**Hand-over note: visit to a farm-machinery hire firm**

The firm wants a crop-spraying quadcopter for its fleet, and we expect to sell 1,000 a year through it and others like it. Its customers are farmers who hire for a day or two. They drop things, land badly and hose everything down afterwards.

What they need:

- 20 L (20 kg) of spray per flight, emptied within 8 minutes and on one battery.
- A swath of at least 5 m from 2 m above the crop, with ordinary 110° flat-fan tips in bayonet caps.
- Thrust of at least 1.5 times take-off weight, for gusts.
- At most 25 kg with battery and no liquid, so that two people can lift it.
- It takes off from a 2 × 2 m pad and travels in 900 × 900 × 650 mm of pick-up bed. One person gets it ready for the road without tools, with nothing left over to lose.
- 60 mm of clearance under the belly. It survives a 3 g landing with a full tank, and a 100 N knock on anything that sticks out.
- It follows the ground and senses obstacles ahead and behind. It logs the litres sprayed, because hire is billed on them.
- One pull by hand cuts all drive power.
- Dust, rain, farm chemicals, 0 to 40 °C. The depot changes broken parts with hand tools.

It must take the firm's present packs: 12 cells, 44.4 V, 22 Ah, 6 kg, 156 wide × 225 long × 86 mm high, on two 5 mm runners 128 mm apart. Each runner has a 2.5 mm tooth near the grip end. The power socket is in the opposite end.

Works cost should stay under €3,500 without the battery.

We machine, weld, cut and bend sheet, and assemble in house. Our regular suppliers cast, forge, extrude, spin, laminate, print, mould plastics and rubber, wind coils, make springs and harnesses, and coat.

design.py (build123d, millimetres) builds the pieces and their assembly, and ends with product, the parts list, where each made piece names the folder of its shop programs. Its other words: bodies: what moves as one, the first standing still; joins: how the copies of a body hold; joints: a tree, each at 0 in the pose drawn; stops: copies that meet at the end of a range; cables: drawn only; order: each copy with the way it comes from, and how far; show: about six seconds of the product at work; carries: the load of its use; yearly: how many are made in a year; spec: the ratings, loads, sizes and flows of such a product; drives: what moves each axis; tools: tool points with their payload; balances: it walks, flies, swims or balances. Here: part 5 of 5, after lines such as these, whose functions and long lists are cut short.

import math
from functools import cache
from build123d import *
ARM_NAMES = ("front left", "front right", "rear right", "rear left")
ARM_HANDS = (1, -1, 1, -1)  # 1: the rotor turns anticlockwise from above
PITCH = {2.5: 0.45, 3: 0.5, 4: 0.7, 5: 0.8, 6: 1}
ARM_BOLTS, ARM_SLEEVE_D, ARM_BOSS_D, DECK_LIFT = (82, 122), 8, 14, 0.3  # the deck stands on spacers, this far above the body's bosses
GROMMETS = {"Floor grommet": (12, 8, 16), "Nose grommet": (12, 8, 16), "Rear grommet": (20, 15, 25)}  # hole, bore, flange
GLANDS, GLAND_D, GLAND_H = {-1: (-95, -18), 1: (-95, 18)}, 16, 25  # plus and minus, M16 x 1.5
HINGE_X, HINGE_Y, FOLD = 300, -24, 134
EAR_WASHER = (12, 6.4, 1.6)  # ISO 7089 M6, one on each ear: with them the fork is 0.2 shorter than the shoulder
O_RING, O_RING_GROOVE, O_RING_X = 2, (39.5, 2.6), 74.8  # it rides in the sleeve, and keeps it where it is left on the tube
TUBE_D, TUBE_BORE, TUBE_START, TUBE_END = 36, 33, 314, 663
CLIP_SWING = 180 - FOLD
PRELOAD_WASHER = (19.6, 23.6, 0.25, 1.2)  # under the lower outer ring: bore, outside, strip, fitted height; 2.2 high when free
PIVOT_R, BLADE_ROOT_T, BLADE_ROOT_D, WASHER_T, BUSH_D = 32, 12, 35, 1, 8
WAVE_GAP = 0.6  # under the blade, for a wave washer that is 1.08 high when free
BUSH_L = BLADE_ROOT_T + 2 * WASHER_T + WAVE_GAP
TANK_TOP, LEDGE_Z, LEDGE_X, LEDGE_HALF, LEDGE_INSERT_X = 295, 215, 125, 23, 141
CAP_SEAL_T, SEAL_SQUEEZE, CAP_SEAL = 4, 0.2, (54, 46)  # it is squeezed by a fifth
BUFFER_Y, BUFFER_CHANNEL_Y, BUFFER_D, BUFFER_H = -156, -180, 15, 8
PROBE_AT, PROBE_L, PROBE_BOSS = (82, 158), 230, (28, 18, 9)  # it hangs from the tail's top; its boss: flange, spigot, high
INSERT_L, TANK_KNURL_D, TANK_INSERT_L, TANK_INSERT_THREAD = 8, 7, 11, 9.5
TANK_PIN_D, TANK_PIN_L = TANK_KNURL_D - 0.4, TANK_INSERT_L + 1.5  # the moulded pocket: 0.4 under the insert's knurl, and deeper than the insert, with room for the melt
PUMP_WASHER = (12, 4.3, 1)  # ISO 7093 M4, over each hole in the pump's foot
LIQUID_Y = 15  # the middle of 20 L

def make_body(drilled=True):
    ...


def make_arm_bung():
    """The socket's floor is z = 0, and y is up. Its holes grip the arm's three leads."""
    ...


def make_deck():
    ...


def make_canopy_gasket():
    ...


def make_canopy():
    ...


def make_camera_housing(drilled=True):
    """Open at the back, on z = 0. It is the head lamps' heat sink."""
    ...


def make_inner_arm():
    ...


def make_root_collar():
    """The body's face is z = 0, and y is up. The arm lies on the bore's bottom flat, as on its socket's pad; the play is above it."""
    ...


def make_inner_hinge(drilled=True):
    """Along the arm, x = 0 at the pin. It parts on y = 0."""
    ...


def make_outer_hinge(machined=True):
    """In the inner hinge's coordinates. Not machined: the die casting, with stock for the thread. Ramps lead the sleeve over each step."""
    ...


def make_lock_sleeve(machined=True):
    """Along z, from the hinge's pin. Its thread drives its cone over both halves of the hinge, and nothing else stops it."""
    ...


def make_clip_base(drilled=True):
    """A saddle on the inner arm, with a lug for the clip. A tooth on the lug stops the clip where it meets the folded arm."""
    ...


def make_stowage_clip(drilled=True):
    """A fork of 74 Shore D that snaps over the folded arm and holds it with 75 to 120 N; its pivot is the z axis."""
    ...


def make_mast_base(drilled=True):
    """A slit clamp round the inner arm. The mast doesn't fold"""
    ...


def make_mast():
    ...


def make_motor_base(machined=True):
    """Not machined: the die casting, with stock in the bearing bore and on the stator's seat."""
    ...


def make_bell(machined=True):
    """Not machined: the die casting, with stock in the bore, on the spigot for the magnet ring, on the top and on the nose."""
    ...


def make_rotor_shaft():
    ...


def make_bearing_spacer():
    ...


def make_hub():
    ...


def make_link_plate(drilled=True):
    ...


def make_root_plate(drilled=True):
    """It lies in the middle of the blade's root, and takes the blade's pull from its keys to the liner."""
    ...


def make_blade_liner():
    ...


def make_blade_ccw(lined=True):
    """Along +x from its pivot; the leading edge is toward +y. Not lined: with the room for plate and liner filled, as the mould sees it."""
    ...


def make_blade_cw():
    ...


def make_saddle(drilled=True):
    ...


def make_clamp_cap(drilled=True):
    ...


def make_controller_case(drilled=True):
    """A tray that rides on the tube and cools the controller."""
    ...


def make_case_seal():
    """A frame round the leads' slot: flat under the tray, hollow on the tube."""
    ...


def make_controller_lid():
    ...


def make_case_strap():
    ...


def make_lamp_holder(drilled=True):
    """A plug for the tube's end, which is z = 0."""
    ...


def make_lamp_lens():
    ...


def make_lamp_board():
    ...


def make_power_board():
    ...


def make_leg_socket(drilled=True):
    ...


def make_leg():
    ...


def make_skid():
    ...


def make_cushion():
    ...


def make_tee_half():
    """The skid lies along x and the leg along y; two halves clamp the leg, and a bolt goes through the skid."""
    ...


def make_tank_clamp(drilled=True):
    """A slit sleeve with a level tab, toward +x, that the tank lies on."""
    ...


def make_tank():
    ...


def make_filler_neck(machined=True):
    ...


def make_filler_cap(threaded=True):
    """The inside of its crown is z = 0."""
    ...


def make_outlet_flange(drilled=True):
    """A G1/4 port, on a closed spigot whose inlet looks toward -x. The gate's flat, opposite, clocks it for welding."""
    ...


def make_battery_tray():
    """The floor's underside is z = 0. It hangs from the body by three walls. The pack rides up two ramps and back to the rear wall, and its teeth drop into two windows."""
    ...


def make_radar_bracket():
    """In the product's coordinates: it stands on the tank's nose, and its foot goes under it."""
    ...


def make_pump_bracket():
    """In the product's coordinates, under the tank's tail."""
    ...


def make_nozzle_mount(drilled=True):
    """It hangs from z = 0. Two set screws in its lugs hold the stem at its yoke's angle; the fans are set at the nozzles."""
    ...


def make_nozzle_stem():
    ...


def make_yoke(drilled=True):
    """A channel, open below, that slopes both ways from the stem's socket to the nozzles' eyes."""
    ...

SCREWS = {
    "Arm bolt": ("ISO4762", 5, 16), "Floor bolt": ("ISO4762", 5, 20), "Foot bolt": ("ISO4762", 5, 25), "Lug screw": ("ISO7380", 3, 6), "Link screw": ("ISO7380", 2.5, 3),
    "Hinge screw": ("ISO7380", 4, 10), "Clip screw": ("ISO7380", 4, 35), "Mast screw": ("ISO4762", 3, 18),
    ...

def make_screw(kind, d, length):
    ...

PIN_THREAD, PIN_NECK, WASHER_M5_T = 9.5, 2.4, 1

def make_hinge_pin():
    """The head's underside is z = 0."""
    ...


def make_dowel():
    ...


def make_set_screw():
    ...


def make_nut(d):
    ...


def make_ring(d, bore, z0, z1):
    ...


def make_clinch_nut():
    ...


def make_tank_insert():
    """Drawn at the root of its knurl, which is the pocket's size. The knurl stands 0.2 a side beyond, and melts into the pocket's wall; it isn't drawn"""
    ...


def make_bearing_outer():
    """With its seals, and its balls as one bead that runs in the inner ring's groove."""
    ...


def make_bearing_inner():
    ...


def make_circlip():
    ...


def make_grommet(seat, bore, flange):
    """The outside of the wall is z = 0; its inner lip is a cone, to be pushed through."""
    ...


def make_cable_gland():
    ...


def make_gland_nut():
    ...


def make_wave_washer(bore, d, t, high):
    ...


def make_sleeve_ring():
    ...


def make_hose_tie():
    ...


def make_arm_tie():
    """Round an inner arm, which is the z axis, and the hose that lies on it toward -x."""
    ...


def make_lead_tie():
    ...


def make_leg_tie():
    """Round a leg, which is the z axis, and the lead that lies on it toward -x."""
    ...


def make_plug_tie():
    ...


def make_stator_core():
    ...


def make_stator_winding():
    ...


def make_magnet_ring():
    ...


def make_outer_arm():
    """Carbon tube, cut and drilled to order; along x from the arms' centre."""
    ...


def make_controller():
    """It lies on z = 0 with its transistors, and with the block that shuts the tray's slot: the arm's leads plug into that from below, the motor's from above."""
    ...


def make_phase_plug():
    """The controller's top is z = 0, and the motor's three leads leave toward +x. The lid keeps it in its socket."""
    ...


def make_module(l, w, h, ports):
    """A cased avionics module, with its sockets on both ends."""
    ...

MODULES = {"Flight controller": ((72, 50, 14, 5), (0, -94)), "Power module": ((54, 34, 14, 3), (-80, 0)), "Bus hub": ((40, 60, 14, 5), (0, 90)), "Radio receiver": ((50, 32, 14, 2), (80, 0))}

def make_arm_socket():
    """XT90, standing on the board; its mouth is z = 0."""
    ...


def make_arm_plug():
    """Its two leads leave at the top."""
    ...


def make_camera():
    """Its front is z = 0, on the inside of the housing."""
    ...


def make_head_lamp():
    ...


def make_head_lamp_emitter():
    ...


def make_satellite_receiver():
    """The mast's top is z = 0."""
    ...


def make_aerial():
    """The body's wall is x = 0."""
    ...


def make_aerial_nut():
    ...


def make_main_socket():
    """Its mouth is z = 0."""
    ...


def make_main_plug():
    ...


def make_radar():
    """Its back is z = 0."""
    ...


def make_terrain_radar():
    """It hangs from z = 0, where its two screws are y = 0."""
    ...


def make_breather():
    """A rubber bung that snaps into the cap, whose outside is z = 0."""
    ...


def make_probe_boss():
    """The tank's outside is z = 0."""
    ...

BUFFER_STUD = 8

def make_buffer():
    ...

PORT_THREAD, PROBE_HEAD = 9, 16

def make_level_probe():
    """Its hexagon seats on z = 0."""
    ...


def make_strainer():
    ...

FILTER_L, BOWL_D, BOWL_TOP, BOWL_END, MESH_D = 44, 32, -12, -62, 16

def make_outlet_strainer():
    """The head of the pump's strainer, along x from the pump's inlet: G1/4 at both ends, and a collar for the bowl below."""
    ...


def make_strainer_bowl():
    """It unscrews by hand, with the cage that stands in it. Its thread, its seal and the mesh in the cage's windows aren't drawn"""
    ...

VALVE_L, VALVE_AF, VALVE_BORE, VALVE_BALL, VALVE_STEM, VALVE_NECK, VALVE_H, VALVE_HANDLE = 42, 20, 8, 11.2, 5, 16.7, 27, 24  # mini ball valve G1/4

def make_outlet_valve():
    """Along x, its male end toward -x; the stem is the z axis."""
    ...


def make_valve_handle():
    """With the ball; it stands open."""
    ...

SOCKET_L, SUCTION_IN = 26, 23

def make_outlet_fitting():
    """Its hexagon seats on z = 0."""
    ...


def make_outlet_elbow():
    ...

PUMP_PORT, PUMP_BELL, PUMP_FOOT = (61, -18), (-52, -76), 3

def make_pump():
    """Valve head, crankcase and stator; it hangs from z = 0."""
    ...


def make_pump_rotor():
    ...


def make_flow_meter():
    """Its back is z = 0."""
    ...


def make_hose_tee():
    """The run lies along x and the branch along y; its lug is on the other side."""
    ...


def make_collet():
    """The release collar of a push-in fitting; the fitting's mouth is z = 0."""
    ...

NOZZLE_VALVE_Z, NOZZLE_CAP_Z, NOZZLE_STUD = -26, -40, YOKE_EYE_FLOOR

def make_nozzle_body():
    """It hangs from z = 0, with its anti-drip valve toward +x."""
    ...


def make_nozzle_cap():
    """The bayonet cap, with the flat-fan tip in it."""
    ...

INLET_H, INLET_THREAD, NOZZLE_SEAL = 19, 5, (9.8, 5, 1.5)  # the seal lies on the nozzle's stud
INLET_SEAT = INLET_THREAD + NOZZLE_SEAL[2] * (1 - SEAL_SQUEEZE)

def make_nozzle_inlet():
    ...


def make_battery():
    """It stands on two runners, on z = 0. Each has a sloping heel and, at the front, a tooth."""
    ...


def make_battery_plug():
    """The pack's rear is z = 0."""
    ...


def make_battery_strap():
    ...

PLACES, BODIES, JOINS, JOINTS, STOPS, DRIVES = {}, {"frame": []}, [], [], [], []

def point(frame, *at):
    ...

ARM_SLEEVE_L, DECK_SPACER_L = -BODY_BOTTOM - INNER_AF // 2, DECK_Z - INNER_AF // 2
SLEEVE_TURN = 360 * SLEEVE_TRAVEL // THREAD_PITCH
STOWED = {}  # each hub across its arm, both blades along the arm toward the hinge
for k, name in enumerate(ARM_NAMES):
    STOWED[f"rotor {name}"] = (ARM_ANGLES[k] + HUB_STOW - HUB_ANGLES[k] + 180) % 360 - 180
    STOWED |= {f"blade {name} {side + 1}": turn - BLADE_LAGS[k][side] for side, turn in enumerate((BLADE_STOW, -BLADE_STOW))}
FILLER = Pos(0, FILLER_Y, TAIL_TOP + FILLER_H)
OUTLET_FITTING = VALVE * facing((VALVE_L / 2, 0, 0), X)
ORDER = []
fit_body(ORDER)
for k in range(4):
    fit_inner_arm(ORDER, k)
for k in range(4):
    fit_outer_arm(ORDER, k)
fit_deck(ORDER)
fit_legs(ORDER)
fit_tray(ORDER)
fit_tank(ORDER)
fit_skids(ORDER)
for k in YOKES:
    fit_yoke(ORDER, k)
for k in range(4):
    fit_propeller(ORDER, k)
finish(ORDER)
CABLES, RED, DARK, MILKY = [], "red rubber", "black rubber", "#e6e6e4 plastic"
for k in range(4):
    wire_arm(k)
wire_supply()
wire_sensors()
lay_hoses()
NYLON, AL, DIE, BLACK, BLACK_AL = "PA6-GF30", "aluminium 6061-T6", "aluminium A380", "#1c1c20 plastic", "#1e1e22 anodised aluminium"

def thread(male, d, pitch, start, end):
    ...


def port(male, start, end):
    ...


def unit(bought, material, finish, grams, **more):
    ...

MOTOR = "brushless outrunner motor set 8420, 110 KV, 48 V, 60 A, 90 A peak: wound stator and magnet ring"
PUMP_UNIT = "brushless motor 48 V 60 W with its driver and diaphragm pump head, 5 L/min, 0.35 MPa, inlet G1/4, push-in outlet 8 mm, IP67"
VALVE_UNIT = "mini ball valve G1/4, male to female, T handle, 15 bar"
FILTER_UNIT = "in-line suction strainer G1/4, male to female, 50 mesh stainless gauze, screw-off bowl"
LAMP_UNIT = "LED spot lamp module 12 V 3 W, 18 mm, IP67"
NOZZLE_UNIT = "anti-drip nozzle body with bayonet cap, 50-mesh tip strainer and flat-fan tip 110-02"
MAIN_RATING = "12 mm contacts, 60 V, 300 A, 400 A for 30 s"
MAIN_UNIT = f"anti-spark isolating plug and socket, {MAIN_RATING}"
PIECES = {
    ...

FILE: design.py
    "Bearing washer": unit("wave spring washer 19.6 x 23.6 x 0.25, to preload a bearing in a 24 mm bore, 40 N", "spring steel", "bright steel", 0.27, flexible=True),
    "Arm sleeve": unit(f"aluminium round spacer M5 x {ARM_SLEEVE_L}, plain, outside {ARM_SLEEVE_D}", "aluminium", "aluminium", 1),
    "Deck spacer": unit(f"aluminium round spacer M5 x {DECK_SPACER_L}, plain, outside {ARM_SLEEVE_D}", "aluminium", "aluminium", 0.5),
    "Sleeve ring": {"bought": f"ORING {TUBE_D}x{O_RING}"},
    "Cable gland": {"bought": f"GLAND M{GLAND_D}", "finish": BLACK},
    "Gland nut": unit(f"locknut M{GLAND_D} x 1.5 for cable glands, nylon", "PA6", BLACK, 1.3, threads=[thread(False, GLAND_D, 1.5, (0, 0, 0), (0, 0, 5))]),
    **{name: unit(f"rubber grommet for a {d} mm hole, {d} x {bore}, 3 mm panel", "rubber", "black rubber", grams) for (name, (d, bore, _)), grams in zip(GROMMETS.items(), (0.9, 0.9, 2.2))},
    "Breather": unit("snap-in two-way breather valve for a 12 mm hole, EPDM", "rubber EPDM", "#303136 rubber", 1.5),
    "Buffer": unit(f"rubber buffer {BUFFER_D} x {BUFFER_H}, stud M4 x {BUFFER_STUD}", "rubber EPDM", "#303136 rubber", 3, threads=[thread(True, 4, PITCH[4], (0, 0, 0), (0, 0, -BUFFER_STUD))]),

    "Nozzle seal": unit("flat sealing ring 9.8 x 5 x 1.5, EPDM", "rubber EPDM", "black rubber", 0.1),
    "Cap seal": unit("flat sealing ring 54 x 46 x 4, EPDM", "rubber EPDM", "black rubber", 3),
    "Tank insert": unit(f"blind heat-set insert M4 for polyethylene, {TANK_PIN_D:g} x {TANK_INSERT_L}, knurled to {TANK_KNURL_D}, closed end, brass", "brass", "brass", 2.6, threads=[thread(False, 4, PITCH[4], (0, 0, 0), (0, 0, -TANK_INSERT_THREAD))]),
    **{name: unit("cable tie 4.8 x 200, nylon, 220 N", "PA6", BLACK, 1.1, flexible=True) for name in ("Hose tie", "Arm tie", "Lead tie", "Leg tie", "Plug tie")},
    "Battery strap": unit("hook-and-loop battery strap, webbing 25 x 600", "fabric", "black fabric", 16),
    "Outer arm": unit("roll-wrapped carbon fibre tube 36 x 33, cut and drilled to order", "carbon fibre", "#38383d plastic", 88),
    "Stator core": unit(MOTOR, "electrical steel M270-35A", "steel", 360),
    "Stator winding": unit(MOTOR, "copper", "copper", 190),
    "Magnet ring": unit(MOTOR, "steel", "#17181b paint", 190),
    "Controller": unit("field-oriented motor controller 48 V, 100 A, potted board IP67 with plug-in leads and a 12 V lamp output", "FR4", "#1f5a35 plastic", 85),
    "Flight controller": unit("flight controller for spraying drones, 5 V 3 W, with gyroscopes, accelerometers, barometer and a radio channel that stops all motors", "aluminium", "#3a3d44 paint", 90),
    "Power module": unit("power module 60 V to 5 V 3 A, with voltage sensing", "aluminium", BLACK_AL, 40),
    "Bus hub": unit("CAN bus hub 12 V 3 A, ten ports", "ABS", BLACK, 45),
    "Radio receiver": unit("radio and video receiver 2.4 GHz, 5 V 4 W", "aluminium", BLACK_AL, 50),
    "Aerial": unit("whip aerial 2.4 GHz with bulkhead socket", "TPE", BLACK, 18, threads=[thread(True, 6.35, 0.706, (0, 0, 0), (-10, 0, 0))]),
    "Aerial nut": unit("panel nut 1/4-36", "brass", "brass", 0.5, threads=[thread(False, 6.35, 0.706, (0, 0, 0), (0, 0, 2))]),
    "Satellite receiver": unit("satellite receiver with compass, 5 V 1 W", "ABS", "white plastic", 45),
    "Camera": unit("pilot's camera module 19 x 19, 12 V 1 W, IP67", "ABS", "#2b2d33 plastic", 12),
    "Head lamp": unit(LAMP_UNIT, "aluminium", "white paint", 9),
    "Head lamp emitter": unit(LAMP_UNIT, "silicone", "#e8cf7a plastic", 0.2),
    "Radar": unit("obstacle radar 24 GHz, 12 V 3 W, IP67", "PC", "#303136 plastic", 120),
    "Terrain radar": unit("terrain radar 24 GHz, 12 V 2 W, IP67", "PC", BLACK, 70),
    "Level probe": unit(f"capacitive liquid level probe 5 V, {PROBE_L} mm, G1/4", "PP", "#303136 plastic", 20, threads=[port(True, (0, 0, 0), (0, 0, -PORT_THREAD))]),
    "Probe boss": unit("weld-on tank boss G1/4, for an 18 mm hole, HDPE", "HDPE", "white plastic", 3.5, threads=[port(False, (0, 0, PROBE_BOSS[2]), (0, 0, -4))]),
    "Arm socket": unit("XT90 upright board socket, 90 A", "PA6", "#f2b400 plastic", 8),
    "Arm plug": unit("XT90 cable plug with sheath, 90 A", "PA6", "#f2b400 plastic", 9),
    "Phase plug": unit("keyed right-angle motor plug, three poles, 5.5 mm contacts, 100 A, IP67", "PA6", BLACK, 11),
    "Main socket": unit(MAIN_UNIT, "PA6", BLACK, 60),
    "Main plug": unit(MAIN_UNIT, "PA6", "#f59a0c plastic", 40),
    "Battery plug": unit(f"right-angle battery plug, two poles, {MAIN_RATING}", "PA6", BLACK, 65),
    "Battery": unit("lithium battery pack in a hard case, 12S 44.4 V 22 Ah 20C, with 400 A protection board and thermistor", "PC", "#d6d8dc plastic", 6000),
    "Pump": unit(PUMP_UNIT, "PA6-GF30", BLACK, 320, threads=[port(False, (-PUMP_PORT[0], 0, PUMP_PORT[1]), (PORT_THREAD + 2 - PUMP_PORT[0], 0, PUMP_PORT[1]))]),
    "Pump rotor": unit(PUMP_UNIT, "steel", BLACK_AL, 70),
    "Flow meter": unit("turbine flow meter 0.45 to 5 L/min, 5 V, push-in ports 8 mm", "acetal (POM)", "white plastic", 35),
    "Strainer": unit("filler strainer basket 43 mm", "PP", "white plastic", 11),
    "Outlet valve": unit(VALVE_UNIT, "brass", "nickel", 62, threads=[port(True, (PORT_THREAD - VALVE_L / 2, 0, 0), (-VALVE_L / 2, 0, 0)), port(False, (VALVE_L / 2, 0, 0), (VALVE_L / 2 - PORT_THREAD, 0, 0))]),
    "Valve handle": unit(VALVE_UNIT, "brass", BLACK, 7),
    "Outlet fitting": unit("push-in fitting G1/4, 12 mm tube, 10 bar", "brass", "nickel", 40, threads=[port(True, (0, 0, 0), (0, 0, -7))]),
    "Outlet strainer": unit(FILTER_UNIT, "PP", BLACK, 22, threads=[port(True, (0, 0, 0), (-PORT_THREAD, 0, 0)), port(False, (FILTER_L, 0, 0), (FILTER_L - PORT_THREAD, 0, 0))]),
    "Strainer bowl": unit(FILTER_UNIT, "PP", "white plastic", 14),
    "Outlet elbow": unit("push-in elbow G1/4, 12 mm tube, 10 bar", "PBT-GF30", BLACK, 32, threads=[port(True, (0, 0, 0), (0, 0, -7))]),
    "Hose tee": unit("push-in tee, 8 mm tube, 10 bar, with mounting lug", "PBT-GF30", BLACK, 12),
    "Collet": unit("release collet for 8 mm push-in fittings", "acetal (POM)", "#2a6be0 plastic", 0.4),
    "Nozzle body": unit(NOZZLE_UNIT, "PA6-GF30", BLACK, 28, threads=[thread(True, 10, 1, (0, 0, NOZZLE_STUD + 5), (0, 0, NOZZLE_STUD - 3))]),
    "Nozzle cap": unit(NOZZLE_UNIT, "acetal (POM)", "#0aa878 plastic", 8),
    "Nozzle inlet": unit("push-in fitting, female M10x1, 8 mm tube, 10 bar", "brass", BLACK_AL, 10, threads=[thread(False, 10, 1, (0, 0, 0), (0, 0, INLET_SEAT))]),
}

RUN = {f"rotor {name}": 1800 * hand for name, hand in zip(ARM_NAMES, ARM_HANDS)}
UNLOCK = {joint: RUN.get(joint, 0) + turn for joint, turn in STOWED.items()} | {f"{part} {name}": turn for name in ARM_NAMES for part, turn in (("sleeve", SLEEVE_TURN), ("clip", CLIP_SWING))}
SHOW = [
    {"light": True, "seconds": 0.3},
    {"move": RUN | {"pump": 2160}, "seconds": 3, "steady": True},
    {"move": UNLOCK, "seconds": 1},
    {"move": {f"fold {name}": FOLD for name in ARM_NAMES}, "seconds": 1.4},
    {"move": {f"fold {name}": 0 for name in ARM_NAMES}, "seconds": 1.2},
    {"move": {joint: RUN.get(joint, 0) for joint in UNLOCK}, "seconds": 0.8},
]

if __name__ == "__main__":
    assembly = Compound(children=[
        PLACES["Body"][0] * make_body(),  # Body-1
        *[place * make_ring(5, 4, -INSERT_L, 0) for place in PLACES["Insert M4"]],  # Insert M4
        PLACES["Floor grommet"][0] * make_grommet(*GROMMETS["Floor grommet"]),  # Floor grommet-1
        PLACES["Nose grommet"][0] * make_grommet(*GROMMETS["Nose grommet"]),  # Nose grommet-1
        PLACES["Rear grommet"][0] * make_grommet(*GROMMETS["Rear grommet"]),  # Rear grommet-1
        *[place * make_cable_gland() for place in PLACES["Cable gland"]],  # Cable gland
        *[place * make_gland_nut() for place in PLACES["Gland nut"]],  # Gland nut
        PLACES["Camera housing"][0] * make_camera_housing(),  # Camera housing-1
        PLACES["Camera"][0] * make_camera(),  # Camera-1
        *[place * make_head_lamp() for place in PLACES["Head lamp"]],  # Head lamp
        *[place * make_head_lamp_emitter() for place in PLACES["Head lamp emitter"]],  # Head lamp emitter
        *[place * make_screw(*SCREWS["Camera screw"]) for place in PLACES["Camera screw"]],  # Camera screw
        PLACES["Aerial"][0] * make_aerial(),  # Aerial-1
        PLACES["Aerial nut"][0] * make_aerial_nut(),  # Aerial nut-1
        PLACES["Power board"][0] * make_power_board(),  # Power board-1
        *[place * make_arm_socket() for place in PLACES["Arm socket"]],  # Arm socket
        *[place * make_screw(*SCREWS["Board screw"]) for place in PLACES["Board screw"]],  # Board screw
        *[place * make_inner_arm() for place in PLACES["Inner arm"]],  # Inner arm
        *[place * make_inner_hinge() for place in PLACES["Inner hinge"]],  # Inner hinge
        *[place * make_screw(*SCREWS["Hinge screw"]) for place in PLACES["Hinge screw"]],  # Hinge screw
        *[place * make_screw(*SCREWS["Lug screw"]) for place in PLACES["Lug screw"]],  # Lug screw
        *[place * make_clip_base() for place in PLACES["Clip base"]],  # Clip base
        *[place * make_stowage_clip() for place in PLACES["Stowage clip"]],  # Stowage clip
        *[place * make_screw(*SCREWS["Clip screw"]) for place in PLACES["Clip screw"]],  # Clip screw
        *[place * make_nut(4) for place in PLACES["Lock nut M4"]],  # Lock nut M4
        PLACES["Mast base"][0] * make_mast_base(),  # Mast base-1
        *[place * make_screw(*SCREWS["Mast screw"]) for place in PLACES["Mast screw"]],  # Mast screw
        *[place * make_nut(3) for place in PLACES["Lock nut M3"]],  # Lock nut M3
        *[place * make_root_collar() for place in PLACES["Root collar"]],  # Root collar
        *[place * make_arm_bung() for place in PLACES["Arm bung"]],  # Arm bung
        *[place * make_ring(ARM_SLEEVE_D, 5.3, 0, ARM_SLEEVE_L) for place in PLACES["Arm sleeve"]],  # Arm sleeve
        *[place * make_ring(15, 5.3, 0, WASHER_M5_T) for place in PLACES["Floor washer"]],  # Floor washer
        *[place * make_screw(*SCREWS["Floor bolt"]) for place in PLACES["Floor bolt"]],  # Floor bolt
        *[place * make_outer_arm() for place in PLACES["Outer arm"]],  # Outer arm
        *[place * make_outer_hinge() for place in PLACES["Outer hinge"]],  # Outer hinge
        *[place * make_dowel() for place in PLACES["Dowel"]],  # Dowel
        *[place * make_hinge_pin() for place in PLACES["Hinge pin"]],  # Hinge pin
        *[place * make_ring(*EAR_WASHER[:2], 0, EAR_WASHER[2]) for place in PLACES["Ear washer"]],  # Ear washer
        *[place * make_ring(10, 5.3, 0, WASHER_M5_T) for place in PLACES["Pin washer"]],  # Pin washer
        *[place * make_nut(5) for place in PLACES["Lock nut M5"]],  # Lock nut M5
        *[place * make_sleeve_ring() for place in PLACES["Sleeve ring"]],  # Sleeve ring
        *[place * make_lock_sleeve() for place in PLACES["Lock sleeve"]],  # Lock sleeve
        *[place * make_controller_case() for place in PLACES["Controller case"]],  # Controller case
        *[place * make_controller() for place in PLACES["Controller"]],  # Controller
        *[place * make_phase_plug() for place in PLACES["Phase plug"]],  # Phase plug
        *[place * make_controller_lid() for place in PLACES["Controller lid"]],  # Controller lid
        *[place * make_screw(*SCREWS["Lid screw"]) for place in PLACES["Lid screw"]],  # Lid screw
        *[place * make_case_seal() for place in PLACES["Case seal"]],  # Case seal
        *[place * make_case_strap() for place in PLACES["Case strap"]],  # Case strap
        *[place * make_screw(*SCREWS["Strap screw"]) for place in PLACES["Strap screw"]],  # Strap screw
        *[place * make_motor_base() for place in PLACES["Motor base"]],  # Motor base
        *[place * make_stator_core() for place in PLACES["Stator core"]],  # Stator core
        *[place * make_stator_winding() for place in PLACES["Stator winding"]],  # Stator winding
        *[place * make_bearing_outer() for place in PLACES["Bearing outer ring"]],  # Bearing outer ring
        *[place * make_bearing_inner() for place in PLACES["Bearing inner ring"]],  # Bearing inner ring
        *[place * make_bearing_spacer() for place in PLACES["Bearing spacer"]],  # Bearing spacer
        *[place * make_bell() for place in PLACES["Bell"]],  # Bell
        *[place * make_magnet_ring() for place in PLACES["Magnet ring"]],  # Magnet ring
        *[place * make_rotor_shaft() for place in PLACES["Rotor shaft"]],  # Rotor shaft
        *[place * make_circlip() for place in PLACES["Circlip"]],  # Circlip
        *[place * make_wave_washer(*PRELOAD_WASHER) for place in PLACES["Bearing washer"]],  # Bearing washer
        *[place * make_saddle() for place in PLACES["Saddle"]],  # Saddle
        *[place * make_screw(*SCREWS["Saddle screw"]) for place in PLACES["Saddle screw"]],  # Saddle screw
        *[place * make_clamp_cap() for place in PLACES["Clamp cap"]],  # Clamp cap
        *[place * make_screw(*SCREWS["Clamp screw"]) for place in PLACES["Clamp screw"]],  # Clamp screw
        *[place * make_lamp_holder() for place in PLACES["Lamp holder"]],  # Lamp holder
        *[place * make_lamp_board() for place in PLACES["Lamp board"]],  # Lamp board
        *[place * make_screw(*SCREWS["Lamp board screw"]) for place in PLACES["Lamp board screw"]],  # Lamp board screw
        *[place * make_lamp_lens() for place in PLACES["Lamp lens"]],  # Lamp lens
        *[place * make_screw(*SCREWS["Lamp screw"]) for place in PLACES["Lamp screw"]],  # Lamp screw
        *[place * make_arm_plug() for place in PLACES["Arm plug"]],  # Arm plug
        *[place * make_ring(ARM_SLEEVE_D, 5.3, -DECK_SPACER_L, 0) for place in PLACES["Deck spacer"]],  # Deck spacer
        PLACES["Deck"][0] * make_deck(),  # Deck-1
        *[place * make_clinch_nut() for place in PLACES["Clinch nut"]],  # Clinch nut
        *[place * make_screw(*SCREWS["Arm bolt"]) for place in PLACES["Arm bolt"]],  # Arm bolt
        PLACES["Flight controller"][0] * make_module(*MODULES["Flight controller"][0]),  # Flight controller-1
        PLACES["Power module"][0] * make_module(*MODULES["Power module"][0]),  # Power module-1
        PLACES["Bus hub"][0] * make_module(*MODULES["Bus hub"][0]),  # Bus hub-1
        PLACES["Radio receiver"][0] * make_module(*MODULES["Radio receiver"][0]),  # Radio receiver-1
        PLACES["Mast"][0] * make_mast(),  # Mast-1
        PLACES["Satellite receiver"][0] * make_satellite_receiver(),  # Satellite receiver-1
        *[place * make_leg_socket() for place in PLACES["Leg socket"]],  # Leg socket
        *[place * make_screw(*SCREWS["Socket screw"]) for place in PLACES["Socket screw"]],  # Socket screw
        *[place * make_screw(*SCREWS["Foot bolt"]) for place in PLACES["Foot bolt"]],  # Foot bolt
        *[place * make_leg() for place in PLACES["Leg"]],  # Leg
        *[place * make_screw(*SCREWS["Leg bolt"]) for place in PLACES["Leg bolt"]],  # Leg bolt
        PLACES["Tank"][0] * make_tank(),  # Tank-1
        *[place * make_tank_insert() for place in PLACES["Tank insert"]],  # Tank insert
        PLACES["Buffer"][0] * make_buffer(),  # Buffer-1
        PLACES["Outlet strainer"][0] * make_outlet_strainer(),  # Outlet strainer-1
        PLACES["Breather"][0] * make_breather(),  # Breather-1
        PLACES["Strainer bowl"][0] * make_strainer_bowl(),  # Strainer bowl-1
        PLACES["Probe boss"][0] * make_probe_boss(),  # Probe boss-1
        PLACES["Level probe"][0] * make_level_probe(),  # Level probe-1
        PLACES["Filler neck"][0] * make_filler_neck(),  # Filler neck-1
        PLACES["Outlet flange"][0] * make_outlet_flange(),  # Outlet flange-1
        PLACES["Outlet valve"][0] * make_outlet_valve(),  # Outlet valve-1
        PLACES["Valve handle"][0] * make_valve_handle(),  # Valve handle-1
        PLACES["Outlet fitting"][0] * make_outlet_fitting(),  # Outlet fitting-1
        PLACES["Outlet elbow"][0] * make_outlet_elbow(),  # Outlet elbow-1
        PLACES["Radar bracket"][0] * make_radar_bracket(),  # Radar bracket-1
        *[place * make_screw(*SCREWS["Bracket screw"]) for place in PLACES["Bracket screw"]],  # Bracket screw
        PLACES["Terrain radar"][0] * make_terrain_radar(),  # Terrain radar-1
        *[place * make_screw(*SCREWS["Unit screw"]) for place in PLACES["Unit screw"]],  # Unit screw
        PLACES["Pump bracket"][0] * make_pump_bracket(),  # Pump bracket-1
        PLACES["Pump"][0] * make_pump(),  # Pump-1
        PLACES["Pump rotor"][0] * make_pump_rotor(),  # Pump rotor-1
        *[place * make_ring(*PUMP_WASHER[:2], 0, PUMP_WASHER[2]) for place in PLACES["Pump washer"]],  # Pump washer
        *[place * make_collet() for place in PLACES["Collet"]],  # Collet
        *[place * make_radar() for place in PLACES["Radar"]],  # Radar
        *[place * make_screw(*SCREWS["Radar screw"]) for place in PLACES["Radar screw"]],  # Radar screw
        PLACES["Flow meter"][0] * make_flow_meter(),  # Flow meter-1
        *[place * make_hose_tee() for place in PLACES["Hose tee"]],  # Hose tee
        *[place * make_screw(*SCREWS["Fitting screw"]) for place in PLACES["Fitting screw"]],  # Fitting screw
        PLACES["Battery tray"][0] * make_battery_tray(),  # Battery tray-1
        *[place * make_tank_clamp() for place in PLACES["Tank clamp"]],  # Tank clamp
        *[place * make_screw(*SCREWS["Pinch screw"]) for place in PLACES["Pinch screw"]],  # Pinch screw
        *[place * make_screw(*SCREWS["Tank screw"]) for place in PLACES["Tank screw"]],  # Tank screw
        *[place * make_skid() for place in PLACES["Skid"]],  # Skid
        *[place * make_tee_half() for place in PLACES["Tee half"]],  # Tee half
        *[place * make_screw(*SCREWS["Tee screw"]) for place in PLACES["Tee screw"]],  # Tee screw
        *[place * make_cushion() for place in PLACES["Cushion"]],  # Cushion
        *[place * make_nozzle_mount() for place in PLACES["Nozzle mount"]],  # Nozzle mount
        *[place * make_screw(*SCREWS["Mount screw"]) for place in PLACES["Mount screw"]],  # Mount screw
        *[place * make_yoke() for place in PLACES["Yoke"]],  # Yoke
        *[place * make_nozzle_stem() for place in PLACES["Nozzle stem"]],  # Nozzle stem
        *[place * make_screw(*SCREWS["Yoke bolt"]) for place in PLACES["Yoke bolt"]],  # Yoke bolt
        *[place * make_nozzle_body() for place in PLACES["Nozzle body"]],  # Nozzle body
        *[place * make_nozzle_cap() for place in PLACES["Nozzle cap"]],  # Nozzle cap
        *[place * make_ring(*NOZZLE_SEAL[:2], 0, NOZZLE_SEAL[2]) for place in PLACES["Nozzle seal"]],  # Nozzle seal
        *[place * make_nozzle_inlet() for place in PLACES["Nozzle inlet"]],  # Nozzle inlet
        *[place * make_set_screw() for place in PLACES["Set screw"]],  # Set screw
        *[place * make_hose_tie() for place in PLACES["Hose tie"]],  # Hose tie
        *[place * make_hub() for place in PLACES["Hub"]],  # Hub
        *[place * make_screw(*SCREWS["Hub screw"]) for place in PLACES["Hub screw"]],  # Hub screw
        *[place * make_ring(BUSH_D, 6.1, 0, BUSH_L) for place in PLACES["Blade bush"]],  # Blade bush
        *[place * make_wave_washer(8.2, 14, 0.15, WAVE_GAP) for place in PLACES["Wave washer"]],  # Wave washer
        *[place * make_ring(16, 8.4, 0, WASHER_T) for place in PLACES["Blade washer"]],  # Blade washer
        *[place * make_root_plate() for place in PLACES["Root plate"]],  # Root plate
        *[place * make_blade_liner() for place in PLACES["Blade liner"]],  # Blade liner
        *[place * make_blade_ccw() for place in PLACES["Blade CCW"]],  # Blade CCW
        *[place * make_link_plate() for place in PLACES["Link plate"]],  # Link plate
        *[place * make_screw(*SCREWS["Blade bolt"]) for place in PLACES["Blade bolt"]],  # Blade bolt
        *[place * make_screw(*SCREWS["Link screw"]) for place in PLACES["Link screw"]],  # Link screw
        *[place * make_blade_cw() for place in PLACES["Blade CW"]],  # Blade CW
        PLACES["Lead tie"][0] * make_lead_tie(),  # Lead tie-1
        *[place * make_leg_tie() for place in PLACES["Leg tie"]],  # Leg tie
        PLACES["Arm tie"][0] * make_arm_tie(),  # Arm tie-1
        PLACES["Canopy gasket"][0] * make_canopy_gasket(),  # Canopy gasket-1
        PLACES["Canopy"][0] * make_canopy(),  # Canopy-1
        *[place * make_screw(*SCREWS["Front canopy screw"]) for place in PLACES["Front canopy screw"]],  # Front canopy screw
        *[place * make_screw(*SCREWS["Rear canopy screw"]) for place in PLACES["Rear canopy screw"]],  # Rear canopy screw
        PLACES["Battery"][0] * make_battery(),  # Battery-1
        *[place * make_battery_strap() for place in PLACES["Battery strap"]],  # Battery strap
        PLACES["Strainer"][0] * make_strainer(),  # Strainer-1
        PLACES["Filler cap"][0] * make_filler_cap(),  # Filler cap-1
        PLACES["Cap seal"][0] * make_ring(*CAP_SEAL, 0, CAP_SEAL_T),  # Cap seal-1
        PLACES["Main socket"][0] * make_main_socket(),  # Main socket-1
        *[place * make_plug_tie() for place in PLACES["Plug tie"]],  # Plug tie
        PLACES["Battery plug"][0] * make_battery_plug(),  # Battery plug-1
        PLACES["Main plug"][0] * make_main_plug(),  # Main plug-1
    ])

product = {
    "name": "Crop-spraying quadcopter, 20 L",
    "yearly": 1000,
    "pieces": PIECES,
    "bodies": BODIES,
    "joins": JOINS,
    "joints": JOINTS,
    "stops": STOPS,
    "drives": DRIVES,
    "cables": CABLES,
    "order": ORDER,
    "balances": True,  # it flies
    "tools": [{"on": "Tank-1", "at": [0, LIQUID_Y, LEDGE_Z], "payload_kg": 20}],  # the liquid, as one weight in the tank's middle
    "show": SHOW,
    "carries": [{"on": ["Tank-1"], "newtons": 200}],
    "spec": {
        "grams": 21000,  # 15 kg empty and a battery of 6 kg
        "volts": 44.4,
        "watts": 6700,
        "loads": [{"on": "Motor base-1", "newtons": 180, "way": [0, 0, 1]}],  # one rotor's full thrust
        "flows": [{"of": "water", "bar": 0.03, "in": point(FILLER, 0, 0, -12), "out": point(OUTLET_FITTING, 0, 0, SOCKET_L - 3), "open": {"outlet valve": 0}, "shut": {"outlet valve": 90}, "bore": 8}],
    },
}
